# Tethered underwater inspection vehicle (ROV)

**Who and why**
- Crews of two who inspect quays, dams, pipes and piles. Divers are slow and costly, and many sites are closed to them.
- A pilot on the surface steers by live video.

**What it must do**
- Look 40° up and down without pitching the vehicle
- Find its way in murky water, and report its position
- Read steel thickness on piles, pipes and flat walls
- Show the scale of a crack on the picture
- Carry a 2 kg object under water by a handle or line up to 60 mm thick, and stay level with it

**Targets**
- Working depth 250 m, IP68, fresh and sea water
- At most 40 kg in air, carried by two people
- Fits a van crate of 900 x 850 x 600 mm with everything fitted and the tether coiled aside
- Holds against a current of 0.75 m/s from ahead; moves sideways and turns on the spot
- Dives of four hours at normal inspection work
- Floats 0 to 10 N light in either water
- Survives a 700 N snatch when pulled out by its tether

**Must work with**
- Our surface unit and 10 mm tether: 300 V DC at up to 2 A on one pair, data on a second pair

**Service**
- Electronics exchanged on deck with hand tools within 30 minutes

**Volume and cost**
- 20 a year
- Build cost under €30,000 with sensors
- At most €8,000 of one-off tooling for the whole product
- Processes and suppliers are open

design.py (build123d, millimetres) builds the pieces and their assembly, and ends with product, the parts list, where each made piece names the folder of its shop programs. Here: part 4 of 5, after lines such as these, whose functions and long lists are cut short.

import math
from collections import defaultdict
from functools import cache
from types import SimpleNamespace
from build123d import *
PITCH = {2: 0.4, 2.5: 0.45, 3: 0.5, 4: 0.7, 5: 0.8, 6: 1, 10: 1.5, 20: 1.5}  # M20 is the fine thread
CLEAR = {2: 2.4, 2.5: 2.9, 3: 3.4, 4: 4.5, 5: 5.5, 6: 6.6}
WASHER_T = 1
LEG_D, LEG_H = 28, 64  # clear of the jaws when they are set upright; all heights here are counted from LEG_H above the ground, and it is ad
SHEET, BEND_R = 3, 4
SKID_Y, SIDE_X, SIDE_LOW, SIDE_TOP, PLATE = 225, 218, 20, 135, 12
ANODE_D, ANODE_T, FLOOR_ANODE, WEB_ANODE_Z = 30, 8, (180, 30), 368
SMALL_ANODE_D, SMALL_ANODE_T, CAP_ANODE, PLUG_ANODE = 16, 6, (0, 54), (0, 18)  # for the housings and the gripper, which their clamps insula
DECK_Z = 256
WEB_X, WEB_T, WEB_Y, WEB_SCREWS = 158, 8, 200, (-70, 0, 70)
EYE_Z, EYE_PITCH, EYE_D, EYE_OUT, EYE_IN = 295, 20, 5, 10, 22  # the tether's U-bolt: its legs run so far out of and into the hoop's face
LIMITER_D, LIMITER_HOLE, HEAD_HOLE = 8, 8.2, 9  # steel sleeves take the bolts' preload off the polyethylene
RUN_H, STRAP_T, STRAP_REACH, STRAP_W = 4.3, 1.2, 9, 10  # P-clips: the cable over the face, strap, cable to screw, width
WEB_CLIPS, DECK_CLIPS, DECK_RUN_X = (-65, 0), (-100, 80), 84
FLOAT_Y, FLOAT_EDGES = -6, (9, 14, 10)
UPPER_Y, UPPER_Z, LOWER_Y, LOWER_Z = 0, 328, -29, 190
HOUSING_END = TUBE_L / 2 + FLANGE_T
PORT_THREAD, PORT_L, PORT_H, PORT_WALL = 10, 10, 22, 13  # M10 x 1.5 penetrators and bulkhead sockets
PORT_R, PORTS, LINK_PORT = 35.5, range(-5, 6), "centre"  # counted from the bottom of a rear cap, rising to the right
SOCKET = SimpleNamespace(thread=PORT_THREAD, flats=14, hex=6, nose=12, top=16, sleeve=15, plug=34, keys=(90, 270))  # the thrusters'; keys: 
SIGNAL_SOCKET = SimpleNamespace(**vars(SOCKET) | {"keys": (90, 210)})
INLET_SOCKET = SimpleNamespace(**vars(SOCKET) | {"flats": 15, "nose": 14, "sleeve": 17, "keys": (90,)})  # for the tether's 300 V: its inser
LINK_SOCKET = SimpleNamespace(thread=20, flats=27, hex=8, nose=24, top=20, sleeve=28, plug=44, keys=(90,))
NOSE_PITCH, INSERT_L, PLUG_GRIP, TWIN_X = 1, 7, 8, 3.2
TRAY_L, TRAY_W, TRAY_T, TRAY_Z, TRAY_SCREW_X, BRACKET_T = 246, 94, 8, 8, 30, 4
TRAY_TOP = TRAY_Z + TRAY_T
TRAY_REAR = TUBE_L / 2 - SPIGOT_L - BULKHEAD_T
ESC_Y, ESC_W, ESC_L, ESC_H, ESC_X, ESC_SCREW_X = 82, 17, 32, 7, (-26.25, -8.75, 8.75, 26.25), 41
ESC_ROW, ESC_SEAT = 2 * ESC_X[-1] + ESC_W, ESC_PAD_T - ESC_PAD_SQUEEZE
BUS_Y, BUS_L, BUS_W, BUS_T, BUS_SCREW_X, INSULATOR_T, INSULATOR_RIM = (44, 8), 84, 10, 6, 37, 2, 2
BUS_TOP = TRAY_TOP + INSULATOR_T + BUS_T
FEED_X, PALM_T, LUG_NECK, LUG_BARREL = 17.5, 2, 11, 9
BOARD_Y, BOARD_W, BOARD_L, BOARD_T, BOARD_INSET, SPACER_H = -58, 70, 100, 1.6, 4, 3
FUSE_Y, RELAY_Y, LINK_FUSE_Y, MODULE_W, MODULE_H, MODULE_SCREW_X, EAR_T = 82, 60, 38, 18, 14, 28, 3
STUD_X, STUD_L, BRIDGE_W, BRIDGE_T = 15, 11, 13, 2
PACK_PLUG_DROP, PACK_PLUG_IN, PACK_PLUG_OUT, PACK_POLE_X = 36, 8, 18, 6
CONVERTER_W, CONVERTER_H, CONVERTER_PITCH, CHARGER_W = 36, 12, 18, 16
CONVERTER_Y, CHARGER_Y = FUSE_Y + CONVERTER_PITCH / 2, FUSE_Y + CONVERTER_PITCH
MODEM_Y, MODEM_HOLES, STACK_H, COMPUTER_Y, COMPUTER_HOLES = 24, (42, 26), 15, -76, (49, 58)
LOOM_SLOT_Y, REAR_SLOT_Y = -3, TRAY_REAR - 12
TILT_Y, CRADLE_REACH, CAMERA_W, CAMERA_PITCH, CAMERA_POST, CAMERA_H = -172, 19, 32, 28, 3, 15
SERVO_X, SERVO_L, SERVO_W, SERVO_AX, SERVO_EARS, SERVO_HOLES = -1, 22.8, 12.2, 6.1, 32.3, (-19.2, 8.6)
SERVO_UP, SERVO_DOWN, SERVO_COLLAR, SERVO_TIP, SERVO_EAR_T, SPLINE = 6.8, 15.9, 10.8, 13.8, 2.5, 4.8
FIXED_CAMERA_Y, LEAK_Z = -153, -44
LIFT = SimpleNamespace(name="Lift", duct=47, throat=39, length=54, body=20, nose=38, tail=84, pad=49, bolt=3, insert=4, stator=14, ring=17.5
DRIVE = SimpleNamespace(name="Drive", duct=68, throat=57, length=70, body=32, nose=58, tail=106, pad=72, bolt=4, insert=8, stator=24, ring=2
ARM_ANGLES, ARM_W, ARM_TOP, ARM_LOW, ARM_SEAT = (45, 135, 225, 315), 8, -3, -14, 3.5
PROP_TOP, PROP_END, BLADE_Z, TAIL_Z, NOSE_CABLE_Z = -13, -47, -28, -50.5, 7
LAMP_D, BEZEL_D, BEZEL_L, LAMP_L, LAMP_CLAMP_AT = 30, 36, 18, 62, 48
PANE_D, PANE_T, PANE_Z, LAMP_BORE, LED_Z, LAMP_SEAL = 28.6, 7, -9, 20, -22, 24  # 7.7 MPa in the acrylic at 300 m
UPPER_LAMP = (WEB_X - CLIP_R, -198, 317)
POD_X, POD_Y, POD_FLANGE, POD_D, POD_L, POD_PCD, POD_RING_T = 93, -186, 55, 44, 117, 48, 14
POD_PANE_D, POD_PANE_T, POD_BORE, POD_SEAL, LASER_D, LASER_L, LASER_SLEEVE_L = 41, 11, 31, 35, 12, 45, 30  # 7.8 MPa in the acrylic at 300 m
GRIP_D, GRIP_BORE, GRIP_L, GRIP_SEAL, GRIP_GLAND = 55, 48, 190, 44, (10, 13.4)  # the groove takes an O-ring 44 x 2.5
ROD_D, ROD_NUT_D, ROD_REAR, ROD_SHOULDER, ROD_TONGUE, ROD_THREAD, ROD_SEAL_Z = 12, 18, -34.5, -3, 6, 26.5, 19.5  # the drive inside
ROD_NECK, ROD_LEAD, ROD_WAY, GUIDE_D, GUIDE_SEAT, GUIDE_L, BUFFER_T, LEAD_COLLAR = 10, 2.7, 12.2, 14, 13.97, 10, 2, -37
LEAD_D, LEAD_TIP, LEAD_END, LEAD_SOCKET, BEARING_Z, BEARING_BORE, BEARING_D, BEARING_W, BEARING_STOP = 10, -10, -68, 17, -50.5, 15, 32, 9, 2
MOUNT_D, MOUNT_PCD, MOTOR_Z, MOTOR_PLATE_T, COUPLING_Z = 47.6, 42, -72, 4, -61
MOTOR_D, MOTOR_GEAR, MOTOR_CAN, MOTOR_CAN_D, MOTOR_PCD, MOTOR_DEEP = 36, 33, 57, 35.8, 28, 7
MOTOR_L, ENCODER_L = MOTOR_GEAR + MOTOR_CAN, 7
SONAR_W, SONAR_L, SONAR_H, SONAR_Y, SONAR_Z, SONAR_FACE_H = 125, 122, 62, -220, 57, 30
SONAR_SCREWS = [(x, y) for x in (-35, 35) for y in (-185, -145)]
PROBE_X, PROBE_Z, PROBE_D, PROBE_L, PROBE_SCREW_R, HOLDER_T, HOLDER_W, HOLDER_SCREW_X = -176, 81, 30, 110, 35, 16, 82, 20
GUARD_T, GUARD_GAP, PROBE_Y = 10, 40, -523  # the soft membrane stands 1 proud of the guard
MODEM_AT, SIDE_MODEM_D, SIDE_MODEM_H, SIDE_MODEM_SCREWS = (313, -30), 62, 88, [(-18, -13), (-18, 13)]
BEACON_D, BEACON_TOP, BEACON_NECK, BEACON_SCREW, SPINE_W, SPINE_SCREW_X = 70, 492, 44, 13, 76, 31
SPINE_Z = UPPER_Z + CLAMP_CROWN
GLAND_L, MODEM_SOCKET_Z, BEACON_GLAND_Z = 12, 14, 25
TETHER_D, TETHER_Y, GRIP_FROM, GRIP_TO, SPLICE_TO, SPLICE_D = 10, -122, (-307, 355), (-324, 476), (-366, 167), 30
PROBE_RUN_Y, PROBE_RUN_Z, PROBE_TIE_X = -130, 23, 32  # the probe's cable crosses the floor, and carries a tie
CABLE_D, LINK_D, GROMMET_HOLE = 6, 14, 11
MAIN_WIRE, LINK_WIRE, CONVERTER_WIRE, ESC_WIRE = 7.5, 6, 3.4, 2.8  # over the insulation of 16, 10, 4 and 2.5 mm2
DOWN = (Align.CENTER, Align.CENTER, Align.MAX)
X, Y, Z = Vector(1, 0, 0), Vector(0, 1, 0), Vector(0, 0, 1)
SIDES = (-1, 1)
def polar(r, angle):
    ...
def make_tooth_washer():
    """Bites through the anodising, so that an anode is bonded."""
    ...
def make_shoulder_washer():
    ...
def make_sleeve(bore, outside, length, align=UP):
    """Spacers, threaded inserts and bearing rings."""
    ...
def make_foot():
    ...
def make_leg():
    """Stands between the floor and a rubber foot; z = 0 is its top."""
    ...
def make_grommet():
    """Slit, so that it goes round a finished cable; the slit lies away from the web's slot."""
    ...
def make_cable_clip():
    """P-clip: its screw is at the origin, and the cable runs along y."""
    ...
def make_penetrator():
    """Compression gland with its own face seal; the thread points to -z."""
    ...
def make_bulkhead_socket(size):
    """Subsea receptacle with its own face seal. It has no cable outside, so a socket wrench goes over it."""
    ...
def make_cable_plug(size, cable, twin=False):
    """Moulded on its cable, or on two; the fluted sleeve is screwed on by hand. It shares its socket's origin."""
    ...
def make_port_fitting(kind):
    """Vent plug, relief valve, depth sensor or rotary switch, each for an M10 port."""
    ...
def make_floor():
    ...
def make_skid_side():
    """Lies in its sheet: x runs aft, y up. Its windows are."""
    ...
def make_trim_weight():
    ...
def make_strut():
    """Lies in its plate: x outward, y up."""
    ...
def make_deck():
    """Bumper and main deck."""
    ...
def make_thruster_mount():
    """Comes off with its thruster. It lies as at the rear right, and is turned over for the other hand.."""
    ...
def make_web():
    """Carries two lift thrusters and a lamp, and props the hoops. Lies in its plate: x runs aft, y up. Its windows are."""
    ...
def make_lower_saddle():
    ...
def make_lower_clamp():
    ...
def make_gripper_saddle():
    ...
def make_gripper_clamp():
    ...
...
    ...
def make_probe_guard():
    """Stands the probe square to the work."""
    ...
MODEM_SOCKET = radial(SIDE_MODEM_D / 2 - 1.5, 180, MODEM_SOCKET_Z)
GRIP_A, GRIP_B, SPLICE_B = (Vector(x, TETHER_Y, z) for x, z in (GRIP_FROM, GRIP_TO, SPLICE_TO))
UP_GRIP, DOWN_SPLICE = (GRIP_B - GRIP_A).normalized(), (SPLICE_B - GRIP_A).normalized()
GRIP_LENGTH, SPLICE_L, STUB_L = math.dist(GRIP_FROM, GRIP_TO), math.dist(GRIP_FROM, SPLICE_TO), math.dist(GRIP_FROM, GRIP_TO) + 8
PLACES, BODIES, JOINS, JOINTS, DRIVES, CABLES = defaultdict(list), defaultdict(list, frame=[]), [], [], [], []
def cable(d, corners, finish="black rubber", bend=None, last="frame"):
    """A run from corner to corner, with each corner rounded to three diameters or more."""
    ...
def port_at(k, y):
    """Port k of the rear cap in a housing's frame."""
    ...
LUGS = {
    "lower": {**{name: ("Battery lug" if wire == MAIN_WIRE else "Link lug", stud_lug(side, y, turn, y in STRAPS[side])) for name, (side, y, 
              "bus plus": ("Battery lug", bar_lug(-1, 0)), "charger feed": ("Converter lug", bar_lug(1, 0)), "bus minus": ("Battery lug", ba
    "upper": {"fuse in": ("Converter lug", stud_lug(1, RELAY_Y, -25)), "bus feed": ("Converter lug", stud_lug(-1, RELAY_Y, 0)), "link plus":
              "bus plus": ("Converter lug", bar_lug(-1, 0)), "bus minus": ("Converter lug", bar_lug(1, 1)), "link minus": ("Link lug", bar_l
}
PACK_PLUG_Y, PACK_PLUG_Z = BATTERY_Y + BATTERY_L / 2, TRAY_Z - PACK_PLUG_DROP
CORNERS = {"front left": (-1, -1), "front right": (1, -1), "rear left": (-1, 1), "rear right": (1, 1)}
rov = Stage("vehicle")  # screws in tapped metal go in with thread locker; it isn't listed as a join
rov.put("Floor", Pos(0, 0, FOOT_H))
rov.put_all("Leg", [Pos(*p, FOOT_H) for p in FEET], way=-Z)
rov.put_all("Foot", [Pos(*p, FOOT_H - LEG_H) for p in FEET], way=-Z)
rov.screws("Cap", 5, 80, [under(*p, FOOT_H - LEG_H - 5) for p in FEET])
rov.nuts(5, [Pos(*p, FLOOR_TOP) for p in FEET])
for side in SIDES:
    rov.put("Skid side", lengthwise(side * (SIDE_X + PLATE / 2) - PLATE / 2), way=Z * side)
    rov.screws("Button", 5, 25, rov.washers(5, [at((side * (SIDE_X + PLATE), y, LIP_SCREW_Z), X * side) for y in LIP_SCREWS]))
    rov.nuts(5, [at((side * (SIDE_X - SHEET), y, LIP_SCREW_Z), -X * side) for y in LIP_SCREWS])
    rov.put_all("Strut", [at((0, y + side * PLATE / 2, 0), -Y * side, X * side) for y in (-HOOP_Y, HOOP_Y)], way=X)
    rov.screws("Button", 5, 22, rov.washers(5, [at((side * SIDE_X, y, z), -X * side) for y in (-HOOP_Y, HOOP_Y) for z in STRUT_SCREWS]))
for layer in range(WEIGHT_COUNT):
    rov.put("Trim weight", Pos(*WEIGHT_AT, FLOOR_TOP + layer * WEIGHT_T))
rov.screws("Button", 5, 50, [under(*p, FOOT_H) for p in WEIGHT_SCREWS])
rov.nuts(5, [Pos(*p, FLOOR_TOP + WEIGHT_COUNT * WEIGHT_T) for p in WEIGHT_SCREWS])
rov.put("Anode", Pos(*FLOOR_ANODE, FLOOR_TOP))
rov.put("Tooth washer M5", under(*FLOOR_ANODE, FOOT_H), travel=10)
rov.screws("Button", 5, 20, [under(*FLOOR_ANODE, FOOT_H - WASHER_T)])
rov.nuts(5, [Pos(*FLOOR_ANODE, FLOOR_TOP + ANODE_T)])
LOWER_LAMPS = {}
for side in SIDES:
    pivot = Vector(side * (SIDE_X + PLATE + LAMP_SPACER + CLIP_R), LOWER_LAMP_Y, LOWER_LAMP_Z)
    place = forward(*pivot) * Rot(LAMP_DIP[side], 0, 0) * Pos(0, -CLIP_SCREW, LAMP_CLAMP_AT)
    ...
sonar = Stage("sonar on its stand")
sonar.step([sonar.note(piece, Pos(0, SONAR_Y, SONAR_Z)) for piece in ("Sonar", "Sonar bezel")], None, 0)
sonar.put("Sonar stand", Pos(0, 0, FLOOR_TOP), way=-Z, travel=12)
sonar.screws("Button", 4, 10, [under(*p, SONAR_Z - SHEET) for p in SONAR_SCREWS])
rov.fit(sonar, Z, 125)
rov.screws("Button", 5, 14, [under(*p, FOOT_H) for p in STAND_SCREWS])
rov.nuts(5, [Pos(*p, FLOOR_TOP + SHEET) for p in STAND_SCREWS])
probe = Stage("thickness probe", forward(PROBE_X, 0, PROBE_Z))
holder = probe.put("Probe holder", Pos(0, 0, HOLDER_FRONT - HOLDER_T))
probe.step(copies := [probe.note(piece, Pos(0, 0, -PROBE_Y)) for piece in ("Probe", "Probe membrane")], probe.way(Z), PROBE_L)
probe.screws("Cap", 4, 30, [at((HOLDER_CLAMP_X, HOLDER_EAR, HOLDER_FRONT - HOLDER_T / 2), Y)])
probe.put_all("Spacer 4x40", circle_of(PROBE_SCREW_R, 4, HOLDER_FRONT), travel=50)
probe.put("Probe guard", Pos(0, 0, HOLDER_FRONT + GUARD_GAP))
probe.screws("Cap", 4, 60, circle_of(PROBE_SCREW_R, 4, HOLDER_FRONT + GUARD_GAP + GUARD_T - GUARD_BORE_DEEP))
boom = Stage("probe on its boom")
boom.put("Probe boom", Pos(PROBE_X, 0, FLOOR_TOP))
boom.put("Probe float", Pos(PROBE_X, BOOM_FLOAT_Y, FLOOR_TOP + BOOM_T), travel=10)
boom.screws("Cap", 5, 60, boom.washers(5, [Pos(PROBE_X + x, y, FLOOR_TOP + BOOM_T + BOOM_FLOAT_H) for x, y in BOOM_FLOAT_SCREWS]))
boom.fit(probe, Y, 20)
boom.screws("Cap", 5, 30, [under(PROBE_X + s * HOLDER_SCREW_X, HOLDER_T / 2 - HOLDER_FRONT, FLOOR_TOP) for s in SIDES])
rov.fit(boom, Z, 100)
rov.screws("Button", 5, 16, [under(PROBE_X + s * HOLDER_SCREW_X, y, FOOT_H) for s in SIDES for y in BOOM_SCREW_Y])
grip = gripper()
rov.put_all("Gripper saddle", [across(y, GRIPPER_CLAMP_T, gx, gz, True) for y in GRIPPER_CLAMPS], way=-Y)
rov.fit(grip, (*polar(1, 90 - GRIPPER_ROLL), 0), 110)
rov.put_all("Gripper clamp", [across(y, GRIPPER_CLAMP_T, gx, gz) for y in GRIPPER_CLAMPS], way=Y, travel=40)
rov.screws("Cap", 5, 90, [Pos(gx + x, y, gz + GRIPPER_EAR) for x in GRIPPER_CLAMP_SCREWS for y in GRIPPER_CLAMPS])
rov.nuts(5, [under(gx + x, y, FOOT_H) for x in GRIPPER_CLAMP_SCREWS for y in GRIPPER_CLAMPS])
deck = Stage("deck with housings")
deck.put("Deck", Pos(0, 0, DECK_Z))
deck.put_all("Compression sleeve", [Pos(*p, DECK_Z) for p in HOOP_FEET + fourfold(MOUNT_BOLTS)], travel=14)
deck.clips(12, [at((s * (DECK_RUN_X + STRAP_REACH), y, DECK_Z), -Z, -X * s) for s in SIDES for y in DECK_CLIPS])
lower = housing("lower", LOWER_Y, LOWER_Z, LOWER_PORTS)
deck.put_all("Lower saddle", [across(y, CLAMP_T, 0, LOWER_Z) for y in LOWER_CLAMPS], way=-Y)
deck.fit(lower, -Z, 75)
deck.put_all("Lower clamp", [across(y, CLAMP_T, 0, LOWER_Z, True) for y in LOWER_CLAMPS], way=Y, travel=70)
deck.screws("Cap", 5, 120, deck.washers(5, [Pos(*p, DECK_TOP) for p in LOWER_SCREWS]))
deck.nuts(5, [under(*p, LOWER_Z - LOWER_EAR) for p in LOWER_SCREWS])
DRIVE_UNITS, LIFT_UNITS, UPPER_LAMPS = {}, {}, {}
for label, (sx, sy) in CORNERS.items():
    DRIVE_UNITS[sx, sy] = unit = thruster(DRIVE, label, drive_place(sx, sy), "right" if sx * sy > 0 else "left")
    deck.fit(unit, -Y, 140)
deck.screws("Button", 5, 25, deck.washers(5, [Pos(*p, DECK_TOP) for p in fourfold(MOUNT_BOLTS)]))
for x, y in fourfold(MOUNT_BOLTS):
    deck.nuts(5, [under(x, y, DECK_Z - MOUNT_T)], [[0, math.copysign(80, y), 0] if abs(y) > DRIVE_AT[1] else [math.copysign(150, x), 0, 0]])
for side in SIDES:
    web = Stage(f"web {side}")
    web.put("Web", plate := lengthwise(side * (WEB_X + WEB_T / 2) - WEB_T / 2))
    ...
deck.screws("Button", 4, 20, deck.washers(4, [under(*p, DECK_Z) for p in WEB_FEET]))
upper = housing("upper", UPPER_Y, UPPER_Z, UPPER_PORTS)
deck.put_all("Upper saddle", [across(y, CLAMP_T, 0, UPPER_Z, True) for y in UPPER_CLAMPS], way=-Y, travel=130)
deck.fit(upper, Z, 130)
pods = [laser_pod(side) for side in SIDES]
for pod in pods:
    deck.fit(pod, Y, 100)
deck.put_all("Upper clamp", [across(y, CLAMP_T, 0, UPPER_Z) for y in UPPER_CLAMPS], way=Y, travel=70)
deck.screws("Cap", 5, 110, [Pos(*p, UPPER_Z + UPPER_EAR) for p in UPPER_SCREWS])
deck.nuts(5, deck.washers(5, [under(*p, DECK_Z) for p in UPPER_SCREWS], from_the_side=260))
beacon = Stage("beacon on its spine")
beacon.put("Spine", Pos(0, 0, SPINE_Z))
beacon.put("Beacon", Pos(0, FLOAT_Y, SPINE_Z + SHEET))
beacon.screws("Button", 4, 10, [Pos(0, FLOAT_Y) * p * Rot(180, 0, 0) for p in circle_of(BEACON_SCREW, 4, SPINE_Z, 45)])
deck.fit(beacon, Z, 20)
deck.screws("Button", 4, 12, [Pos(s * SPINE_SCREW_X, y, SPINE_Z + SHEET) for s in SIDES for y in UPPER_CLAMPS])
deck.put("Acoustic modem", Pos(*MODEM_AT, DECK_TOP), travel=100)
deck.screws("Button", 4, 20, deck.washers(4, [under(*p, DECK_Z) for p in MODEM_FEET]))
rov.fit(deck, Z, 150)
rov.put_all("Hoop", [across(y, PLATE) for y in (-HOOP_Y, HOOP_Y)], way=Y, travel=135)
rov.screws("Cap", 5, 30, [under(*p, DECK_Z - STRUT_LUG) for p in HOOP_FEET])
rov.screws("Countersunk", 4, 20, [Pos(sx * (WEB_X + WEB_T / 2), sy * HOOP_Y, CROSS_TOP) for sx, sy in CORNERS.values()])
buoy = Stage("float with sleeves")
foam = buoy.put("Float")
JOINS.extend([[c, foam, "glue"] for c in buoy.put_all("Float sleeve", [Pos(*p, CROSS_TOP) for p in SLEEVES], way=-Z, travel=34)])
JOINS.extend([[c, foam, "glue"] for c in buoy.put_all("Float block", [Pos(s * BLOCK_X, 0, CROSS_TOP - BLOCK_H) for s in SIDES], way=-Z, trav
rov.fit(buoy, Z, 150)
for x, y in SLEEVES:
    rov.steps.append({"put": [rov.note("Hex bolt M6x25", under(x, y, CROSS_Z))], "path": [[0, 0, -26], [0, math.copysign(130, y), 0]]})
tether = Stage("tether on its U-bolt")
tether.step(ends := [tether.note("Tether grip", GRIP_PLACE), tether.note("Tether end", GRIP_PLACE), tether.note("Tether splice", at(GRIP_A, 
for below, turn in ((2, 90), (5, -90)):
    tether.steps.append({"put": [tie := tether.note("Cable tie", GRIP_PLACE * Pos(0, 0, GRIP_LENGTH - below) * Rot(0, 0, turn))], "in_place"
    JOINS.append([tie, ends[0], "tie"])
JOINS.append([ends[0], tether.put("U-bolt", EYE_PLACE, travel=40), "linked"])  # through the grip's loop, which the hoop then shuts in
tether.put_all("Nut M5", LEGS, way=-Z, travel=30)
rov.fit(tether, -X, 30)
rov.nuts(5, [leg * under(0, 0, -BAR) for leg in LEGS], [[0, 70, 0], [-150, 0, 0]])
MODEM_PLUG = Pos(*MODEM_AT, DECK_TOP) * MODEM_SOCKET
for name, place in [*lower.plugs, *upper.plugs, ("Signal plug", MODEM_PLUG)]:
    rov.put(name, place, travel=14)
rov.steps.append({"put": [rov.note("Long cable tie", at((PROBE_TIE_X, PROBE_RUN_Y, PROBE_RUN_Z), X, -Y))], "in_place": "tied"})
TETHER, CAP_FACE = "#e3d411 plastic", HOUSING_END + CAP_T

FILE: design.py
def along(unit, *zs):
    return [unit.point((0, 0, z)) for z in zs]


def to_port(box, k, corners, layer=0, twin=0):
    """A jacketed cable that comes round behind a housing and ends in its plug. layer: how many others it passes behind."""
    turn, shift = CAP_FACE + SOCKET.plug + 21 + 6.5 * layer, X * twin * TWIN_X
    behind, end = (Vector(box.point(port_at(k, y))) + shift for y in (turn, CAP_FACE + SOCKET.plug - PLUG_GRIP))
    x, _, z = corners[-1]
    cable(CABLE_D, [*corners, (x, behind.Y, z), behind, end])


def from_nose(unit, size):
    return unit.point((0, size.body - 2, NOSE_CABLE_Z))


def sided(side, *corners):
    return [(side * x, y, z) for x, y, z in corners]


for side in SIDES:
    start = from_nose(LIFT_UNITS[side, -1], LIFT)
    to_port(upper, 4 * side, [start, *sided(side, (WEB_X + WEB_T + RUN_H, *start[1:]), (WEB_X + WEB_T + RUN_H, 85, start[2]), (146, 122, 336), (80, 160, 346))])
    start = from_nose(LIFT_UNITS[side, 1], LIFT)
    to_port(upper, 5 * side, [start, *sided(side, (112, *start[1:]))], layer=1)
    to_port(upper, -1, [*along(UPPER_LAMPS[side], LED_Z), *sided(side, (UPPER_LAMP[0], 100, UPPER_LAMP[2]), (100, 140, 300), (80, 175, 284))], layer=1, twin=side)
    to_port(upper, 2, sided(side, (POD_X, POD_Y - POD_FACE + 2 + LASER_L, UPPER_Z), (POD_X, 105, UPPER_Z), (82, 150, 300)), layer=2, twin=side)
    start = from_nose(DRIVE_UNITS[side, -1], DRIVE)
    to_port(lower, 5 * side, [start, (*start[:2], 246), *sided(side, (92, -188, 246), (DECK_RUN_X, -140, DECK_Z - RUN_H), (DECK_RUN_X, 105, DECK_Z - RUN_H), (66, 145, 243))])
    start = from_nose(DRIVE_UNITS[side, 1], DRIVE)
    cable(CABLE_D, [start, (*start[:2], 243), *sided(side, (88, 207, 228)), *[lower.point(port_at(4 * side, CAP_FACE + SOCKET.plug + y)) for y in (21, -PLUG_GRIP)]])
    inward = [(205, -58, 100), (150, 0, 110), (86, 60, 150), (80, 105, 170), (72, 145, 178)] if side > 0 else [(-215, -60, 146), (-205, -10, 146), (-150, 20, 135), (-40, 55, 116), (50, 100, 122), (71, 145, 166)]
    to_port(lower, 3, [*along(LOWER_LAMPS[side], LED_Z, -LAMP_L - PORT_H - 16), *inward], layer=side < 0, twin=side)

UP_THE_WEB = [(185, 22, 305), (145, 42, 305), (143, 150, 290), (120, 195, 312)]
BEACON_Z = SPINE_Z + SHEET + BEACON_GLAND_Z
to_port(upper, 3, [(BEACON_NECK / 2 + GLAND_L, FLOAT_Y, BEACON_Z), (55, FLOAT_Y, BEACON_Z), (55, FLOAT_Y, 376), (60, 100, 376), (70, 150, 372), (96, 195, 356)], layer=2, twin=-1)
to_port(upper, 3, [*[(MODEM_PLUG * Pos(0, 0, SOCKET.plug + z)).position for z in (-PLUG_GRIP, 20)], *UP_THE_WEB], twin=1)
to_port(lower, 2, [*along(grip, MOTOR_Z - MOTOR_L - ENCODER_L, -GRIP_L - 50), (80, 60, 100), (68, 150, 140)])
to_port(lower, -2, [(0, SONAR_Y + SONAR_L + 20, SONAR_Z + SONAR_H / 2), (0, 40, SONAR_Z + SONAR_H / 2), (-58, 150, 138)])
OVER_THE_FLOOR = [(-135, -122, 55), (-142, -196, 32), (-40, PROBE_RUN_Y, PROBE_RUN_Z), (PROBE_TIE_X, PROBE_RUN_Y, PROBE_RUN_Z), (66, PROBE_RUN_Y - 1, PROBE_RUN_Z), (66, -60, PROBE_RUN_Z), (60, 80, 24), (-50, 130, 80), (-70, 160, 150)]
to_port(lower, -3, [(PROBE_X, PROBE_Y + PROBE_L + 14, PROBE_Z), (PROBE_X, -122, PROBE_Z), *OVER_THE_FLOOR])
LINK_END = CAP_FACE + LINK_SOCKET.plug - PLUG_GRIP
LINK_Y = UPPER_Y + CAP_FACE + LINK_SOCKET.plug + 3.2 * LINK_D
cable(LINK_D, [upper.point((0, LINK_END, 0)), (0, LINK_Y, UPPER_Z), (0, LINK_Y, LOWER_Z), lower.point((0, LINK_END, 0))])

# the tether and its two leads
cable(TETHER_D, [GRIP_A + UP_GRIP * STUB_L, GRIP_B + UP_GRIP * 30, (-348, TETHER_Y, 565), (-400, TETHER_Y, 652), (-480, TETHER_Y, 730), (-570, TETHER_Y, 808)], TETHER, bend=170)
LEADS = [[SPLICE_B + DOWN_SPLICE * t + Y * s * 3.3 for t in (-40, 14)] for s in SIDES]
to_port(upper, -2, [*LEADS[1], (-370, -119, 118), (-320, -119, 108), (-240, -72, 100), (-195, -45, 104), (-195, -30, 296), *sided(-1, *UP_THE_WEB)])
to_port(upper, -3, [*LEADS[0], (-370, -125, 108), (-325, -125, 80), (-240, -98, 70), (-202, -70, 72), (-202, -38, 304), *[(-x, y, z + 8) for x, y, z in UP_THE_WEB]])

# Inside the housings. A grey lead is one cable of several cores, mostly from a socket of the rear cap to a keyed plug on a board or module.
# No two sockets of a board take the same plug, but for its two outlets, whose pins are alike.
BOARD_PLUGS = {"supply": (2.5, 43), "pulses": (-14, 45), "outlet 1": (16, 45), "outlet 2": (-10, 36), "sensors": (-25, 36), "bus": (4, 21), "gripper": (30.5, 31), "lamps": (30.5, 17),
               "lasers": (30.5, 8), "depth": (30.5, -3.5), "monitor": (30.5, -16.5), "leak": (30.5, -27), "servo": (0, -45), "computer": (-16, -45), "program": (16, -45)}
RED, DARK, SIGNAL, GREY, BLUE = "red plastic", "black plastic", "white plastic", "grey plastic", "blue plastic"
BOARD_TOP, ESC_Z, LUG_Z, ROOF = TRAY_TOP + SPACER_H + BOARD_T, TRAY_TOP + ESC_SEAT + ESC_H / 2, BUS_TOP + 2, 41
ESC_FRONT, ESC_REAR = ESC_Y - ESC_L / 2, ESC_Y + ESC_L / 2


def to_plug(name, side=0):
    x, y = BOARD_PLUGS[name]
    return [(x + side, y + BOARD_Y, BOARD_TOP + up) for up in (14, 0)]


def from_port(k, x=0, z=0, run=10):
    px, y, pz = port_at(k, HOUSING_END)
    return [(px + x, y, pz + z), (px + x, y - run, pz + z)]


def from_lug(label, name, run):
    """The floor of a lug's barrel, and a point so far beyond its mouth."""
    return [tuple((LUGS[label][name][1] * LUG_PLACE * Pos(0, 0, z)).position) for z in (2, LUG_BARREL + run)]


def on_arc(side, r, angle, y):
    x, z = polar(r, angle)
    return side * x, y, z


def lane(side, n, plug):
    """Through the rear bulkhead, and along the wall over the tray to a socket of the board."""
    way_in = [on_arc(side, 38, 35 + 4.5 * n, y) for y in (139, 123)] + [on_arc(side, 47, 43 + 4 * n, 108)]
    return way_in + [on_arc(side, 47, 43 + 4 * n, BOARD_PLUGS[plug][1] + BOARD_Y + 20), *to_plug(plug)]


def up_the_slot(x, z):
    return [(x, REAR_SLOT_Y, z), (x, REAR_SLOT_Y, ROOF)]


for label, box in (("upper", upper), ("lower", lower)):
    for k, x in zip((-4, -5, 5, 4), ESC_X):
        box.cable(5, [*from_port(k), (0.88 * x, 140, 22), (0.88 * x, 126, 22), (x, 110, ESC_Z - 0.5), (x, ESC_REAR, ESC_Z - 0.5)], BLUE)
        aside = math.copysign(4.5, -x)
        box.cable(ESC_WIRE, [(x, ESC_FRONT, ESC_Z + 1), (x, ESC_FRONT - 4.5, ESC_Z + 1), (x, BUS_Y[0] + 12, LUG_Z), (x, BUS_Y[0] + 7, LUG_Z)], RED)
        lane_x = x + aside * (1 if abs(x) < FEED_X else -1)
        box.cable(ESC_WIRE, [(lane_x, ESC_FRONT, ESC_Z), (lane_x, ESC_FRONT - 6, ESC_Z), (lane_x, BUS_Y[0] + 6, LUG_Z + 3.5), (lane_x, BUS_Y[0] - 10, LUG_Z + 3.5), (x, BUS_Y[1] + 13, LUG_Z), (x, BUS_Y[1] + 7, LUG_Z)], DARK)
        other = 2 * x - lane_x
        box.cable(1, [(other, ESC_FRONT, ESC_Z), (other, ESC_FRONT - 5, ESC_Z), (x, BUS_Y[0] + 9, LUG_Z + 6), (x, BUS_Y[1], LUG_Z + 6), *to_plug("pulses", x / 7)], SIGNAL)
    inlet = BOARD_PLUGS["supply"][1] + BOARD_Y + 4
    box.cable(ESC_WIRE, [(0, BUS_Y[0] - 7, LUG_Z), (0, BUS_Y[0] - 13, LUG_Z), (4.4, BUS_Y[1] + 11, LUG_Z + 3), (4.4, BUS_Y[1] - 4, LUG_Z + 3), (5, -6, BOARD_TOP + 4), (5, inlet, BOARD_TOP + 4)], RED)
    box.cable(ESC_WIRE, [(0, BUS_Y[1] - 7, LUG_Z), (0, -2, LUG_Z), (0, -7, BOARD_TOP + 4), (0, inlet, BOARD_TOP + 4)], DARK)
    for s, colour in ((-1, RED), (1, SIGNAL)):
        box.cable(1, [(2 * s, TRAY_REAR - 3, LEAK_Z), (2 * s, REAR_SLOT_Y + s, LEAK_Z), (2, REAR_SLOT_Y + s, 0), (2, REAR_SLOT_Y + s, 47), (12, 20, 46 + s / 2), (22 + s, -50, 38), *to_plug("leak", s)], colour)
    box.cable(LINK_WIRE, [*from_port(LINK_PORT, -3.2, 3, 11), (-3.2, 136, 35), (-3.2, 122, 35), (-7, 95, 43), (-7, 55, 43), *from_lug(label, "link minus", 11)[::-1]], DARK)
    box.cable(2, [*from_port(LINK_PORT, -7, -2), *lane(-1, 3, "bus")], GREY)

# upper housing
upper.cable(LINK_WIRE, [*from_port(LINK_PORT, 3.2, 3, 11), (3.2, 136, 35), (3.2, 122, 35), (8, 95, 42), *from_lug("upper", "link plus", 9)[::-1]], RED)
for k, side, n, plug in ((-1, 1, 0, "lamps"), (2, 1, 2, "lasers"), (1, 1, 3, "depth"), (3, -1, 0, "sensors")):
    upper.cable(2.5, [*from_port(k), *lane(side, n, plug)], GREY)
CONVERTER_Z, SWITCH_Z = TRAY_Z - CONVERTER_H, TRAY_Z - EAR_T - STACK_H - BOARD_T - 2.5
upper.cable(3, [*from_port(-2), (-8, 132, -8), (-8, 120, 0), (-8, CONVERTER_Y + CONVERTER_W / 2, 0)], "orange plastic")
upper.cable(1.5, [*from_port(LINK_PORT, 7, -2), (8, 125, 0), (8, CONVERTER_Y + CONVERTER_W / 2, 0)], SIGNAL)
upper.cable(1.5, [(-2, CONVERTER_Y + CONVERTER_W / 2, 0), (-2, REAR_SLOT_Y, 0), (-1, REAR_SLOT_Y, 47), (8, 20, 47), (22, -45, 40), *to_plug("monitor")], SIGNAL)
upper.cable(CONVERTER_WIRE, [(0, 102, CONVERTER_Z), (0, 102, -24), *from_lug("upper", "fuse in", 11)[::-1]], RED)
upper.cable(CONVERTER_WIRE, [*from_lug("upper", "bus feed", 8), *up_the_slot(-FEED_X, -22), *from_lug("upper", "bus plus", 10)[::-1]], RED)
upper.cable(CONVERTER_WIRE, [(FEED_X, 90, CONVERTER_Z), (FEED_X, 90, -18), *up_the_slot(FEED_X, -18), (24, 80, 39), (25, 55, 39), *from_lug("upper", "bus minus", 8)[::-1]], DARK)
upper.cable(2.5, [*from_port(-3), (-34, 138, -4), (-34, MODEM_Y, 0), (-16, MODEM_Y, 0)], GREY)
upper.cable(2, [(16, MODEM_Y, 0), (34, MODEM_Y, 0), (34, MODEM_Y, SWITCH_Z - 6), (30, MODEM_Y + 36, SWITCH_Z - 8), (11, MODEM_Y + 38, SWITCH_Z - 8), (11, MODEM_Y + 27, SWITCH_Z), (11, MODEM_Y + 22, SWITCH_Z)], BLUE)
for x, end in ((-3, -11), (3, 0)):
    upper.cable(2.5, [*from_port(LINK_PORT, x, -6), (x, 135, -30), (end / 2 - 3, 70, -32), (end, MODEM_Y + 29, SWITCH_Z), (end, MODEM_Y + 22, SWITCH_Z)], BLUE)
upper.cable(3, [(0, MODEM_Y - 22, SWITCH_Z), (0, -4, SWITCH_Z), (0, -18, -6), (0, COMPUTER_Y + 52.5, -6)], BLUE)
upper.cable(2, [*to_plug("outlet 1")[::-1], (8, LOOM_SLOT_Y, BOARD_TOP + 14), (8, LOOM_SLOT_Y, 0), (8, MODEM_Y - 20, 0)], GREY)
upper.cable(2, [*to_plug("outlet 2")[::-1], (-11, LOOM_SLOT_Y - 2, BOARD_TOP + 14), (-11, LOOM_SLOT_Y - 2, SWITCH_Z), (-11, MODEM_Y - 22, SWITCH_Z)], GREY)
upper.cable(2, [*to_plug("computer")[::-1], (-24, -125, 26), (-24, -140, 22), (-24, -140, -6), (-24.5, -110, -4), (-24.5, COMPUTER_Y - 25, -4)], RED)
for s, colour in ((-1, DARK), (0, RED), (1, "orange plastic")):
    upper.cable(1, [*to_plug("servo", 2.5 * s)[::-1], (s - 13, -125, 30), (s - 13, -150, 20), (s - 13, TILT_Y + 4, 12), (s - 13, TILT_Y + 4, SERVO_W / 2)], colour)
CAMERA_LEAD = [(18, COMPUTER_Y + 52.5, -6), (18, -14, -6), (18, -14, -22), (12, -110, -18), (10, -135, -16), (4, TILT_Y + 4, -18), (0, TILT_Y - 12, -16), (0, TILT_Y - CRADLE_REACH + 3, -2), (0, TILT_Y - CRADLE_REACH - 3 - CAMERA_POST, 0)]
cable(2, [upper.point(p) for p in CAMERA_LEAD], DARK, last="camera")

# lower housing
POLES = [[(s * PACK_POLE_X, PACK_PLUG_Y + PACK_PLUG_OUT + y, PACK_PLUG_Z) for y in (-PLUG_GRIP, 11)] for s in SIDES]
lower.cable(MAIN_WIRE, [POLES[1][0], (PACK_POLE_X, 45, PACK_PLUG_Z), *from_lug("lower", "pack plus", 16)[::-1]], RED)
lower.cable(MAIN_WIRE, [*POLES[0], (-5, 76, -36), *up_the_slot(FEED_X, -32), *from_lug("lower", "bus minus", 10)[::-1]], DARK)
lower.cable(MAIN_WIRE, [*from_lug("lower", "bus feed", 15), *up_the_slot(-FEED_X, -28), *from_lug("lower", "bus plus", 10)[::-1]], RED)
lower.cable(LINK_WIRE, [*from_lug("lower", "link feed", 12), (29, 112, -20), (3.2, 154, 3), (3.2, HOUSING_END, 3)], RED)
CHARGER_Z = TRAY_Z - MODULE_H
lower.cable(CONVERTER_WIRE, [*from_lug("lower", "charger feed", 4), (9, 76, 34), (4.2, REAR_SLOT_Y + 1, 34), (4.2, REAR_SLOT_Y + 1, -18), (9, CHARGER_Y - 6, -18), (9, CHARGER_Y - 6, CHARGER_Z)], RED)
lower.cable(3, [(0, PACK_PLUG_Y + PACK_PLUG_OUT, PACK_PLUG_Z - 4), (0, 47, PACK_PLUG_Z - 4), (3, 60, -36), (6, 76, -25), (1, CHARGER_Y, -23), (1, CHARGER_Y, CHARGER_Z)], GREY)
for k, side, n, plug in ((3, 1, 0, "lamps"), (2, 1, 1, "gripper"), (-3, -1, 0, "sensors"), (-2, -1, 1, "outlet 1")):
    lower.cable(2.5, [*from_port(k), *lane(side, n, plug)], GREY)
lower.cable(2.5, [*from_port(-2, 0, -2.5, 16), *from_port(LINK_PORT, -3, -6, 16)[::-1]], BLUE)
lower.cable(1.5, [*from_port(0, 2, 0, 14), *from_port(LINK_PORT, 3, -6, 14)[::-1]], SIGNAL)
lower.cable(1.5, [*from_port(0, -2), (-30, 125, -12), (-34.5, 105, 0), (-34.5, RELAY_Y, 0), (-22, RELAY_Y, 0)], SIGNAL)
lower.cable(1.5, [(22, RELAY_Y, 0), (34.5, RELAY_Y, 0), (34.5, REAR_SLOT_Y - 5.5, 0), (5, REAR_SLOT_Y - 5.5, 0), (-1, REAR_SLOT_Y, 0), (-1, REAR_SLOT_Y, 47), (8, 20, 47), (22, -45, 40), *to_plug("monitor")], SIGNAL)
lower.cable(1, [(0, PACK_PLUG_Y + PACK_PLUG_OUT, PACK_PLUG_Z + 4), (0, 46, PACK_PLUG_Z + 4), (-9, 56, -21), (-13, 72, -22), (-3, REAR_SLOT_Y, -20), (-3, REAR_SLOT_Y, 48), (6, 20, 48), (21, -45, 42), *to_plug("monitor", -1.5)], SIGNAL)
lower.cable(2, [(-2, FIXED_CAMERA_Y, -3), (-2, -138, -3), (-22, -140, 10), (-22, -138, 27), (-16, -112, 30), (-10, -90, 37), *to_plug("outlet 2")], GREY)
lower.cable(2.5, [(2, FIXED_CAMERA_Y, -3), (2, -138, -3), (22, -140, 8), (20, -138, 27), (10, -112, 34), (-10, -70, 42), on_arc(-1, 47, 59, 0), on_arc(-1, 47, 59, 108), on_arc(-1, 38, 53, 123), on_arc(-1, 38, 53, 139),
                  *from_port(LINK_PORT, 0, -7.5)[::-1]], BLUE)


# ================================================================ the pieces' materials and sources
BLACK, ANODISED, STEEL, YELLOW, ORANGE = "#17181b plastic", "#1b1c20 anodised", "stainless steel", "#f2cf0a", "#e07a10"
AL, SHEET_AL, STAINLESS, ACETAL = "aluminium 6061-T6", "aluminium 5052-H32", "stainless steel 316", "acetal (POM)"

MADE = [
    (AL, ANODISED, "Hoop, Strut, Web, Housing tube, Sealing flange, Rear cap, Dome ring, Window ring, Lamp body, Lamp bezel, Laser pod, Pod ring, Gripper tube, Gripper nose, Gripper plug, Cheek, "
                   "Lift rotor base, Drive rotor base, Float sleeve, Laser sleeve, Thruster mount, Leg"),
    (AL, "aluminium", "Reflector, Bearing housing, Motor plate, Tray, Bulkhead, Heat rail, Controller clamp"),
    (SHEET_AL, ANODISED, "Floor, Sonar stand, Spine"),
    (STAINLESS, STEEL, "Trim weight, Rotor shaft, Shaft collar, Push rod, Pivot sleeve"),
    ("phosphor bronze", "bronze", "Lead screw"),
    ("copper", "tin", "Bus bar, Fuse strap"),
    ("HDPE", BLACK, "Deck, Skid side"),
    (ACETAL, BLACK, "Upper saddle, Upper clamp, Lower saddle, Lower clamp, Gripper saddle, Gripper clamp, Jaw, Probe holder, Probe boom, Probe guard, Lamp spacer"),
    ("phenolic laminate", "brown plastic", "Bus insulator"),
    ("acrylic", "clear", "Dome, Window, Lamp window, Pod window"),
    ("PETG", BLACK, "Lift duct, Drive duct"),
    ("PA12", BLACK, "Lift stator base, Drive stator base, Lift nose cone, Drive nose cone, Lamp clamp, Stud guard, Battery cradle, Camera bracket, Lens hood, Servo bracket, Tilt cradle"),
    ("PA12", YELLOW + " plastic", "Lift propeller right, Lift propeller left, Drive propeller right, Drive propeller left"),
    ("foam", YELLOW + " paint", "Float"),
    ("foam", "#17181b paint", "Float block, Probe float"),  # the same foam
    ("FR4", "green plastic", "Control board"),
    ("FR4", "white plastic", "Lamp board"),
]


def thread(male, d, start, end, pitch=None):
    return {"male": male, "d": d, "pitch": pitch or PITCH[d], "from": list(start), "to": list(end)}


def unit(name, material, finish, grams, *threads):
    return {"bought": name, "material": material, "finish": finish, "grams": grams, **({"threads": list(threads)} if threads else {})}


def holes_in(d, places, depth):
    return [thread(False, d, (x, y, 0), (x, y, depth)) for x, y in places]


def nose_thread(size, place=Location()):
    return thread(True, size.nose, *[[round(v, 3) for v in (place * Pos(0, 0, z)).position] for z in (size.top, size.hex)], NOSE_PITCH)


def socket_unit(name, size, grams, finish=ANODISED):
    return unit(name, "anodised aluminium and epoxy", finish, grams, thread(True, size.thread, (0, 0, 0), (0, 0, -PORT_L)), nose_thread(size))


def plug_unit(name, size, grams, finish=BLACK):
    return unit(name, "acetal and polyurethane", finish, grams, thread(False, size.nose, (0, 0, size.hex + 1), (0, 0, size.top), NOSE_PITCH))


PORT = thread(True, PORT_THREAD, (0, 0, 0), (0, 0, -PORT_L))
STUDS = [thread(True, 5, (s * STUD_X, 0, MODULE_H + STUD_L), (s * STUD_X, 0, MODULE_H)) for s in SIDES]
SERVO, GEAR_MOTOR = "hobby servo micro 13 g, metal gears, 0.18 N m", "planetary gear motor 36 mm with Hall encoder, 12 V, 300 rpm, 0.6 N m"
LIFT_MOTOR = "frameless outrunner motor 35 x 27, 9 teeth, 12 magnets, epoxy-coated for flooded running, 16 V, 20 A"
DRIVE_MOTOR = "frameless outrunner motor 58 x 27, 9 teeth, 12 magnets, epoxy-coated for flooded running, 16 V, 25 A"
SONAR, PROBE = "multibeam imaging sonar 750 kHz, Ethernet, 12 to 32 V, 15 W, 300 m", "ultrasonic thickness probe 2.25 MHz, subsea, RS-485, 9 to 30 V"
BREAKOUT = "neutrally buoyant tether 10 mm, one pair for 300 V and one for data, terminated with a braided grip and a moulded breakout to 2 x 6 mm"
WET_BEARING = "PPS with solid lubricant"  # takes up under 0.1% of water
BOUGHT = {
    "Lift stator": unit(LIFT_MOTOR, "electrical steel and copper", "#1f4a2c plastic", 62),
    "Lift magnet ring": unit(LIFT_MOTOR, "steel and neodymium", "dark grey paint", 50),
    "Drive stator": unit(DRIVE_MOTOR, "electrical steel and copper", "#1f4a2c plastic", 175),
    "Drive magnet ring": unit(DRIVE_MOTOR, "steel and neodymium", "dark grey paint", 115),
    "Bush": unit("flanged plain bush 6 x 8 x 6, flange 12, for running under water", WET_BEARING, "dark grey plastic", 0.35),
    "Guide bush": unit("plain bush 12 x 14 x 10, for running under water", WET_BEARING, "dark grey plastic", 0.7),
    "Buffer": unit("polyurethane washer 12.5 x 18 x 2, 90 Shore A", "polyurethane rubber", "black rubber", 0.3),
    "Penetrator": unit("cable penetrator M10 x 1.5 with face seal, cable 6 mm", AL, ANODISED, 12, PORT),
    "Power socket": socket_unit("subsea bulkhead socket M10 x 1.5 with face seal, keyed, 3 contacts, 30 A, 60 V", SOCKET, 8),
    "Inlet socket": socket_unit("subsea bulkhead socket M10 x 1.5 with face seal, coupling M14 x 1, keyed, 2 pins, 5 A, 600 V", INLET_SOCKET, 10, ORANGE + " paint"),
    "Signal socket": socket_unit("subsea bulkhead socket M10 x 1.5 with face seal, keyed, 8 contacts, 5 A", SIGNAL_SOCKET, 8),
    "Link socket": socket_unit("subsea bulkhead socket M20 x 1.5 with face seal, keyed, 2 contacts 100 A and 12 for data", LINK_SOCKET, 48),
    "Power plug": plug_unit("subsea cable plug, keyed, 3 contacts, 30 A, 60 V, cable 6 mm", SOCKET, 7),
    "Inlet plug": plug_unit("subsea cable plug, coupling M14 x 1, keyed, 2 shrouded contacts, 5 A, 600 V, cable 6 mm", INLET_SOCKET, 9, ORANGE + " plastic"),
    "Signal plug": plug_unit("subsea cable plug, keyed, 8 contacts, 5 A, cable 6 mm", SIGNAL_SOCKET, 7),
    "Twin plug": plug_unit("subsea cable plug, keyed, 8 contacts, 5 A, moulded on two cables 6 mm", SIGNAL_SOCKET, 8),
    "Link plug": plug_unit("subsea cable plug, keyed, 2 contacts 100 A and 12 for data, cable 14 mm", LINK_SOCKET, 40),
    "Vent plug": unit("vacuum test plug M10 x 1.5 with face seal", AL, "#1d55b8 paint", 10, PORT),
    "Relief valve": unit("pressure relief valve 1 bar, M10 x 1.5 with face seal", AL, ANODISED, 10, PORT),
    "Depth sensor": unit("depth sensor 30 bar, M10 x 1.5 with face seal, I2C, 3.3 V", AL, "#b3201c paint", 12, PORT),
    "Power switch": unit("sealed rotary switch M10 x 1.5 with face seal, two poles, 5 A", AL, "#b3201c paint", 26, PORT),
    "Speed controller": unit("sensorless brushless speed controller on an aluminium plate, reversing, 7 to 26 V, 30 A, with current and temperature limits", "FR4 and aluminium", "#1d55b8 plastic", 16),
    "Thermal pad": unit("soft thermal pad 69.5 x 32 x 1, insulating, self-adhesive, 3 W/mK", "silicone rubber, filled", "grey rubber", 6),
    "Rail pad": unit("soft thermal gap pad 96 x 30 x 2, self-adhesive, with a sliding film on its other face, 5 W/mK", "silicone rubber, filled", "grey rubber", 17),
    "Sponge": unit("silicone sponge strip 69.5 x 12 x 3, self-adhesive, 0.14 MPa at 30%", "silicone foam", "#b5532a rubber", 1.3),
    "Shoulder washer": unit("insulating shoulder washer M3, 4.4 x 4, flange 7 x 1", "pa66, glass-filled", "white plastic", 0.1),
    "Ring terminal": unit("bare ring terminal M3, 2.5 mm2", "copper", "tin", 0.6),
    "Battery lug": unit("tubular cable lug 45 degrees, 16 mm2, M5", "copper", "tin", 5.5),
    "Link lug": unit("tubular cable lug 45 degrees, 10 mm2, M5", "copper", "tin", 3.6),
    "Converter lug": unit("tubular cable lug 45 degrees, 4 mm2, M5", "copper", "tin", 2),
    "Main fuse": unit("bolt-down fuse 150 A, 32 V, in its holder", "pa6 and copper", "#b3201c plastic", 35, *STUDS),
    "Link fuse": unit("bolt-down fuse 100 A, 32 V, in its holder", "pa6 and copper", "#b3201c plastic", 35, *STUDS),
    "Converter fuse": unit("bolt-down fuse 40 A, 32 V, in its holder", "pa6 and copper", "#b3201c plastic", 35, *STUDS),
    "Main switch": unit("solid-state battery switch and ideal diode 150 A, 30 V, on an insulated base plate, with current output and overload trip", "aluminium", "dark grey plastic", 50, *STUDS),
    "Charger": unit("lithium-ion charger module 4S, 16.4 V, 5 A, input 16.6 to 28 V, on a base plate, with fuses, blocking output and thermistor input for 0 to 45 C", "aluminium", "dark grey plastic", 28),
    "Tether converter": unit("isolated DC-DC converter 300 V to 17 V, limited to 30 A, on a base plate, with input fuse, blocking output, enable and current output", "aluminium", "dark grey plastic", 85),
    "Tether modem": unit("power-line tether modem module, 7 to 28 V, 3 W", "FR4", "#1d55b8 plastic", 35),
    "Network switch": unit("Ethernet switch module, 5 ports, 100 Mbit/s, 7 to 40 V, 1 W", "FR4", "green plastic", 16),
    "Computer": unit("single-board computer 85 x 56 with inertial unit, 5 V, 6 W, 3.3 V logic", "FR4", "green plastic", 65),
    "Battery": unit("lithium-ion battery pack 4S5P of 30 A 18650 cells, 14.8 V, 15 Ah, 150 A, with protection board, balancer, charge port, two thermistors and socket", "lithium-ion cells", "#1d55b8 plastic", 1020),
    "Battery plug": unit("keyed anti-spark battery plug, 2 contacts 150 A, 2 of 10 A for the charger and 4 for the thermistors", "pa6 and brass", ORANGE + " plastic", 25),
    "Camera": unit("low-light USB camera module 32 x 32 with M12 lens, 5 V, 1 W", "FR4 and glass", "#101114 plastic", 15),
    "Network camera": unit("low-light Ethernet camera module 32 x 32 with M12 lens, 9 to 24 V, 2 W", "FR4 and glass", "#101114 plastic", 18),
    "Tilt servo": unit(SERVO, "pa6, glass-filled", "black plastic", 12.7),
    "Tilt servo output": unit(SERVO, "brass", "brass", 0.7, thread(False, 2, (0, 0, SERVO_TIP), (0, 0, SERVO_TIP - 4.5))),
    "Servo horn": unit("single-arm servo horn 18 mm, 21 teeth", "pom", "white plastic", 0.4),
    "Laser": unit("green laser module 12 x 45, 5 V, 5 mW", "brass", "brass", 22),
    "Gearbox": unit(GEAR_MOTOR, "steel and zinc", "steel", 151.8, *holes_in(3, [polar(MOTOR_PCD / 2, a) for a in ARM_ANGLES], -MOTOR_DEEP)),
    "Gear motor": unit(GEAR_MOTOR, "zinc steel", "grey zinc steel", 215),
    "Gear motor shaft": unit(GEAR_MOTOR, "steel C45", "steel", 11),
    "Bearing inner ring": {"bought": "BEARING 6002"},
    "Bearing outer ring": {"bought": "BEARING 6002"},
    "Circlip": {**unit("shaft circlip DIN 471 15 x 1, groove 14.3 x 1.1", "spring steel", "blackened steel", 0.7), "flexible": True},
    "Jaw pin": {"bought": "ISO2338 5x18", "material": STAINLESS, "finish": STEEL},
    "Hex bolt M6x25": {"bought": "ISO4017 M6x25", "material": STAINLESS, "finish": STEEL},
    "Insert M3": {"bought": "INSERT M3x4"},
    "Insert M4": {"bought": "INSERT M4x8"},
    "Spacer 3x3": unit("aluminium round spacer M3 x 3, plain, outside 6", AL, "aluminium", 0.2),
    "Spacer 3x15": unit("aluminium round spacer M3 x 15, plain, outside 6", AL, "aluminium", 0.8),
    "Compression sleeve": unit("round spacer M5 x 12, plain, outside 8, stainless A4", STAINLESS, STEEL, 2.7),
    "Spacer 2.5x5": unit("aluminium round spacer M2.5 x 5, plain, outside 5", AL, "aluminium", 0.2),
    "Spacer 4x40": unit("aluminium round spacer M4 x 40, plain, outside 8, clear anodised", AL, "aluminium", 4),
    "Washer M5": {"bought": "ISO7089 M5", "material": STAINLESS, "finish": STEEL},
    "Nut M5": {"bought": "ISO4032 M5", "material": STAINLESS, "finish": STEEL},
    "Tooth washer M5": unit("toothed lock washer DIN 6797 A M5, stainless A4", STAINLESS, STEEL, 0.3),
    "U-bolt": unit("U-bolt M5, legs 20 apart and 32 long, stainless A4", STAINLESS, STEEL, 15, *[thread(True, EYE_D, (s * EYE_PITCH / 2, 0, -EYE_IN), (s * EYE_PITCH / 2, 0, 6)) for s in SIDES]),
    "Cable tie": unit("nylon cable tie 2.5 wide, with its tail left on", "pa66", "black plastic", 0.2),
    "Long cable tie": unit("nylon cable tie 4.8 wide, with its tail left on", "pa66", "black plastic", 0.4),
    "Large washer M4": unit("large washer ISO7093 M4, 12 x 1, stainless A4", STAINLESS, STEEL, 0.8),
    "Large washer M5": unit("large washer ISO7093 M5, 15 x 1, stainless A4", STAINLESS, STEEL, 1.2),
    "Cable clip": unit("nylon P-clip for cable 6 mm, screw M4", "pa66", "black plastic", 0.6),
    "Anode": unit("zinc disc anode 30 x 8, hole M5", "zinc", "grey zinc", 39),
    "Small anode": unit("zinc disc anode 16 x 6, hole M4", "zinc", "grey zinc", 8),
    "Grommet": unit("slit rubber grommet, hole 11, panel 8, cable 6", "rubber EPDM", "black rubber", 1.2),
    "Cable grommet": unit("polyurethane sleeve grommet 9 x 8, cable 6", "polyurethane", "black rubber", 0.3),
    "Leak probe": unit("water leak probe, sponge tip with two contacts, self-adhesive, 3.3 V", "FR4 and sponge", "white plastic", 1),
    "Foot": unit("rubber foot 30 x 15, screw hole M5, 21 kg", "rubber EPDM", "black rubber", 11),
    "Sonar": unit(SONAR, "anodised aluminium", ANODISED, 970, *holes_in(4, [(x, y - SONAR_Y) for x, y in SONAR_SCREWS], 9)),
    "Sonar bezel": unit(SONAR, "anodised aluminium", "#1f62e0 paint", 10),
    "Probe": unit(PROBE, STAINLESS, STEEL, 380),
    "Probe membrane": unit(PROBE, "polyurethane", "#c4244a plastic", 1),
    "Acoustic modem": unit("acoustic modem with guard cage and keyed socket, RS-485, 10 to 18 V, 2 W, 300 m", "anodised aluminium", ANODISED, 420, *holes_in(4, SIDE_MODEM_SCREWS, 10),
                           nose_thread(SIGNAL_SOCKET, MODEM_SOCKET)),
    "Beacon": unit("acoustic positioning beacon, RS-485, 9 to 28 V, 1 W, 300 m", "anodised aluminium", ANODISED, 520, *holes_in(4, [polar(BEACON_SCREW, a) for a in ARM_ANGLES], 9)),
    "Tether grip": unit(BREAKOUT, STAINLESS, "dark grey steel", 25),
    "Tether end": unit(BREAKOUT, "polyurethane", TETHER, 11),
    "Tether splice": unit(BREAKOUT, "polyurethane", "black rubber", 120),
}
STANDARDS = {"Cap screw": "ISO4762", "Button screw": "ISO7380", "Countersunk screw": "ISO10642", "Set screw": "ISO4026", "Tapping screw": "TAPPING", "Lock nut": "ISO10511", "O-ring": "ORING"}
PLANNED_THREADS = {
    "Lamp body": [thread(True, LAMP_D, (0, 0, LAMP_THREAD_Z), (0, 0, -BEZEL_L - 1), LAMP_THREAD_PITCH)],
    "Lamp bezel": [thread(False, LAMP_D, (0, 0, -BEZEL_L), (0, 0, LAMP_THREAD_Z), LAMP_THREAD_PITCH)],
    "Lead screw": [thread(True, LEAD_D, (0, 0, LEAD_TIP), (0, 0, LEAD_COLLAR + 3.15))],
    "Push rod": [thread(False, LEAD_D, (0, 0, ROD_REAR), (0, 0, ROD_REAR + ROD_THREAD))],
}


def pieces():
    listed = {name: {"folder": name.lower().replace(" ", "_"), "material": material, "finish": finish} for material, finish, names in MADE for name in names.split(", ")}
    for name, threads in PLANNED_THREADS.items():
        listed[name]["threads"] = threads
    for name in PLACES:
        kind, _, size = name.rpartition(" ")
        if kind in STANDARDS:
            listed[name] = {"bought": f"{STANDARDS[kind]} {size}", **({"material": "rubber NBR"} if kind == "O-ring" else {"material": STAINLESS, "finish": STEEL})}
    return listed | BOUGHT


def on_ground(p):
    """A point of the layout, as the vehicle stands on its legs."""
    return [p[0], p[1], round(p[2] + LEG_H, 3)]


def copies(name, piece):
    return [Pos(0, 0, LEG_H) * place * piece for place in PLACES[name]]


def run(lift=0, drive=(0, 0, 0, 0), **others):
    return {**{f"lift {label}": lift * -sx * sy for label, (sx, sy) in CORNERS.items()}, **{f"drive {label}": turn for label, turn in zip(CORNERS, drive)},
            **{name.replace("_", " "): value for name, value in others.items()}}


if __name__ == "__main__":
    assembly = Compound(children=[
        *copies("Floor", make_floor()),  # Floor
        *copies("Leg", make_leg()),  # Leg
        *copies("Foot", make_foot()),  # Foot
        *copies("Skid side", make_skid_side()),  # Skid side
        *copies("Large washer M5", make_sleeve(5.3, 15, WASHER_T)),  # Large washer M5
        *copies("Strut", make_strut()),  # Strut
        *copies("Trim weight", make_trim_weight()),  # Trim weight
        *copies("Anode", make_sleeve(CLEAR[5], ANODE_D, ANODE_T)),  # Anode
        *copies("Tooth washer M5", make_tooth_washer()),  # Tooth washer M5
        *copies("Small anode", make_sleeve(CLEAR[4], SMALL_ANODE_D, SMALL_ANODE_T)),  # Small anode
        *copies("Lamp body", make_lamp_body()),  # Lamp body
        *copies("Penetrator", make_penetrator()),  # Penetrator
        *copies("Lamp board", make_lamp_board()),  # Lamp board
        *copies("Reflector", make_reflector()),  # Reflector
        *copies("Lamp window", make_lamp_window()),  # Lamp window
        *copies("Lamp bezel", make_lamp_bezel()),  # Lamp bezel
        *copies("Lamp clamp", make_lamp_clamp()),  # Lamp clamp
        *copies("Lamp spacer", make_lamp_spacer()),  # Lamp spacer
        *copies("Sonar", make_sonar()),  # Sonar
        *copies("Sonar bezel", make_sonar_bezel()),  # Sonar bezel
        *copies("Sonar stand", make_sonar_stand()),  # Sonar stand
        *copies("Probe boom", make_probe_boom()),  # Probe boom
        *copies("Probe float", make_probe_float()),  # Probe float
        *copies("Probe holder", make_probe_holder()),  # Probe holder
        *copies("Probe", make_probe()),  # Probe
        *copies("Probe membrane", make_probe_membrane()),  # Probe membrane
        *copies("Spacer 4x40", make_sleeve(4.3, 8, GUARD_GAP)),  # Spacer 4x40
        *copies("Probe guard", make_probe_guard()),  # Probe guard
        *copies("Lead screw", make_lead_screw()),  # Lead screw
        *copies("Bearing inner ring", make_sleeve(BEARING_BORE, 20.4, BEARING_W)),  # Bearing inner ring
        *copies("Bearing outer ring", make_sleeve(20.8, BEARING_D, BEARING_W)),  # Bearing outer ring
        *copies("Circlip", make_circlip()),  # Circlip
        *copies("Gearbox", make_gearbox()),  # Gearbox
        *copies("Gear motor shaft", make_gear_motor_shaft()),  # Gear motor shaft
        *copies("Gear motor", make_gear_motor()),  # Gear motor
        *copies("Motor plate", make_motor_plate()),  # Motor plate
        *copies("Bearing housing", make_bearing_housing()),  # Bearing housing
        *copies("Push rod", make_push_rod()),  # Push rod
        *copies("Gripper nose", make_gripper_nose()),  # Gripper nose
        *copies("Guide bush", make_sleeve(ROD_D, GUIDE_D, GUIDE_L)),  # Guide bush
        *copies("Buffer", make_sleeve(12.5, ROD_NUT_D, BUFFER_T)),  # Buffer
        *copies("Jaw pin", make_pin()),  # Jaw pin
        *copies("Jaw", make_jaw()),  # Jaw
        *copies("Pivot sleeve", make_pivot_sleeve()),  # Pivot sleeve
        *copies("Cheek", make_cheek()),  # Cheek
        *copies("Gripper plug", make_gripper_plug()),  # Gripper plug
        *copies("Gripper tube", make_gripper_tube()),  # Gripper tube
        *copies("Gripper saddle", make_gripper_saddle()),  # Gripper saddle
        *copies("Gripper clamp", make_gripper_clamp()),  # Gripper clamp
        *copies("Deck", make_deck()),  # Deck
        *copies("Compression sleeve", make_sleeve(5.3, LIMITER_D, PLATE)),  # Compression sleeve
        *copies("Thruster mount", make_thruster_mount()),  # Thruster mount
        *copies("Cable clip", make_cable_clip()),  # Cable clip
        *copies("Tray", make_tray()),  # Tray
        *copies("Heat rail", make_heat_rail()),  # Heat rail
        *copies("Rail pad", make_rail_pad()),  # Rail pad
        *copies("Bulkhead", make_bulkhead()),  # Bulkhead
        *copies("Leak probe", make_leak_probe()),  # Leak probe
        *copies("Sealing flange", make_sealing_flange()),  # Sealing flange
        *copies("Thermal pad", make_thermal_pad()),  # Thermal pad
        *copies("Speed controller", make_speed_controller()),  # Speed controller
        *copies("Controller clamp", make_controller_clamp()),  # Controller clamp
        *copies("Sponge", make_sponge()),  # Sponge
        *copies("Bus bar", make_bus_bar()),  # Bus bar
        *copies("Bus insulator", make_bus_insulator()),  # Bus insulator
        *copies("Shoulder washer", make_shoulder_washer()),  # Shoulder washer
        *copies("Ring terminal", make_ring_terminal()),  # Ring terminal
        *copies("Link lug", make_cable_lug(LINK_WIRE)),  # Link lug
        *copies("Washer M5", make_sleeve(5.3, 10, WASHER_T)),  # Washer M5
        *copies("Battery lug", make_cable_lug(MAIN_WIRE)),  # Battery lug
        *copies("Converter lug", make_cable_lug(CONVERTER_WIRE)),  # Converter lug
        *copies("Spacer 3x3", make_sleeve(3.2, 6, SPACER_H)),  # Spacer 3x3
        *copies("Control board", make_control_board()),  # Control board
        *copies("Main fuse", make_power_module()),  # Main fuse
        *copies("Main switch", make_power_module()),  # Main switch
        *copies("Link fuse", make_power_module()),  # Link fuse
        *copies("Stud guard", make_stud_guard()),  # Stud guard
        *copies("Charger", make_charger()),  # Charger
        *copies("Fuse strap", make_fuse_strap()),  # Fuse strap
        *copies("Battery", make_battery()),  # Battery
        *copies("Battery plug", make_battery_plug()),  # Battery plug
        *copies("Battery cradle", make_battery_cradle()),  # Battery cradle
        *copies("Camera bracket", make_camera_bracket()),  # Camera bracket
        *copies("Camera", make_camera()),  # Camera
        *copies("Network camera", make_camera()),  # Network camera
        *copies("Lens hood", make_lens_hood()),  # Lens hood
        *copies("Rear cap", make_rear_cap()),  # Rear cap
        *copies("Relief valve", make_port_fitting("vent")),  # Relief valve
        *copies("Vent plug", make_port_fitting("vent")),  # Vent plug
        *copies("Power switch", make_port_fitting("switch")),  # Power switch
        *copies("Power socket", make_bulkhead_socket(SOCKET)),  # Power socket
        *copies("Inlet socket", make_bulkhead_socket(INLET_SOCKET)),  # Inlet socket
        *copies("Signal socket", make_bulkhead_socket(SIGNAL_SOCKET)),  # Signal socket
        *copies("Link socket", make_bulkhead_socket(LINK_SOCKET)),  # Link socket
        *copies("Power plug", make_cable_plug(SOCKET, CABLE_D)),  # Power plug
        *copies("Inlet plug", make_cable_plug(INLET_SOCKET, CABLE_D)),  # Inlet plug
        *copies("Signal plug", make_cable_plug(SIGNAL_SOCKET, CABLE_D)),  # Signal plug
        *copies("Twin plug", make_cable_plug(SIGNAL_SOCKET, CABLE_D, twin=True)),  # Twin plug
        *copies("Link plug", make_cable_plug(LINK_SOCKET, LINK_D)),  # Link plug
        *copies("Window", make_window()),  # Window
        *copies("Window ring", make_window_ring()),  # Window ring
        *copies("Housing tube", make_housing_tube()),  # Housing tube
        *copies("Lower saddle", make_lower_saddle()),  # Lower saddle
        *copies("Lower clamp", make_lower_clamp()),  # Lower clamp
        *copies("Drive rotor base", make_drive_rotor_base()),  # Drive rotor base
        *copies("Rotor shaft", make_rotor_shaft()),  # Rotor shaft
        *copies("Drive magnet ring", make_magnet_ring(DRIVE)),  # Drive magnet ring
        *copies("Drive stator base", make_drive_stator_base()),  # Drive stator base
        *copies("Bush", make_bush()),  # Bush
        *copies("Drive stator", make_stator(DRIVE)),  # Drive stator
        *copies("Shaft collar", make_shaft_collar()),  # Shaft collar
        *copies("Drive propeller right", make_drive_propeller_right()),  # Drive propeller right
        *copies("Drive duct", make_drive_duct()),  # Drive duct
        *copies("Insert M4", make_sleeve(4, 5, DRIVE.insert, DOWN)),  # Insert M4
        *copies("Drive nose cone", make_drive_nose_cone()),  # Drive nose cone
        *copies("Cable grommet", make_sleeve(CABLE_D + 0.2, BOOT_D, BOOT_L)),  # Cable grommet
        *copies("Drive propeller left", make_drive_propeller_left()),  # Drive propeller left
        *copies("Web", make_web()),  # Web
        *copies("Grommet", make_grommet()),  # Grommet
        *copies("Lift rotor base", make_lift_rotor_base()),  # Lift rotor base
        *copies("Lift magnet ring", make_magnet_ring(LIFT)),  # Lift magnet ring
        *copies("Lift stator base", make_lift_stator_base()),  # Lift stator base
        *copies("Lift stator", make_stator(LIFT)),  # Lift stator
        *copies("Lift propeller left", make_lift_propeller_left()),  # Lift propeller left
        *copies("Lift duct", make_lift_duct()),  # Lift duct
        *copies("Insert M3", make_sleeve(3, 4, LIFT.insert, DOWN)),  # Insert M3
        *copies("Lift nose cone", make_lift_nose_cone()),  # Lift nose cone
        *copies("Lift propeller right", make_lift_propeller_right()),  # Lift propeller right
        *copies("Large washer M4", make_sleeve(4.3, 12, WASHER_T)),  # Large washer M4
        *copies("Tether modem", make_tether_modem()),  # Tether modem
        *copies("Spacer 3x15", make_sleeve(3.2, 6, STACK_H)),  # Spacer 3x15
        *copies("Network switch", make_network_switch()),  # Network switch
        *copies("Tether converter", make_tether_converter()),  # Tether converter
        *copies("Converter fuse", make_power_module()),  # Converter fuse
        *copies("Spacer 2.5x5", make_sleeve(2.7, 5, 5)),  # Spacer 2.5x5
        *copies("Computer", make_computer()),  # Computer
        *copies("Servo bracket", make_servo_bracket()),  # Servo bracket
        *copies("Tilt servo", make_servo_case()),  # Tilt servo
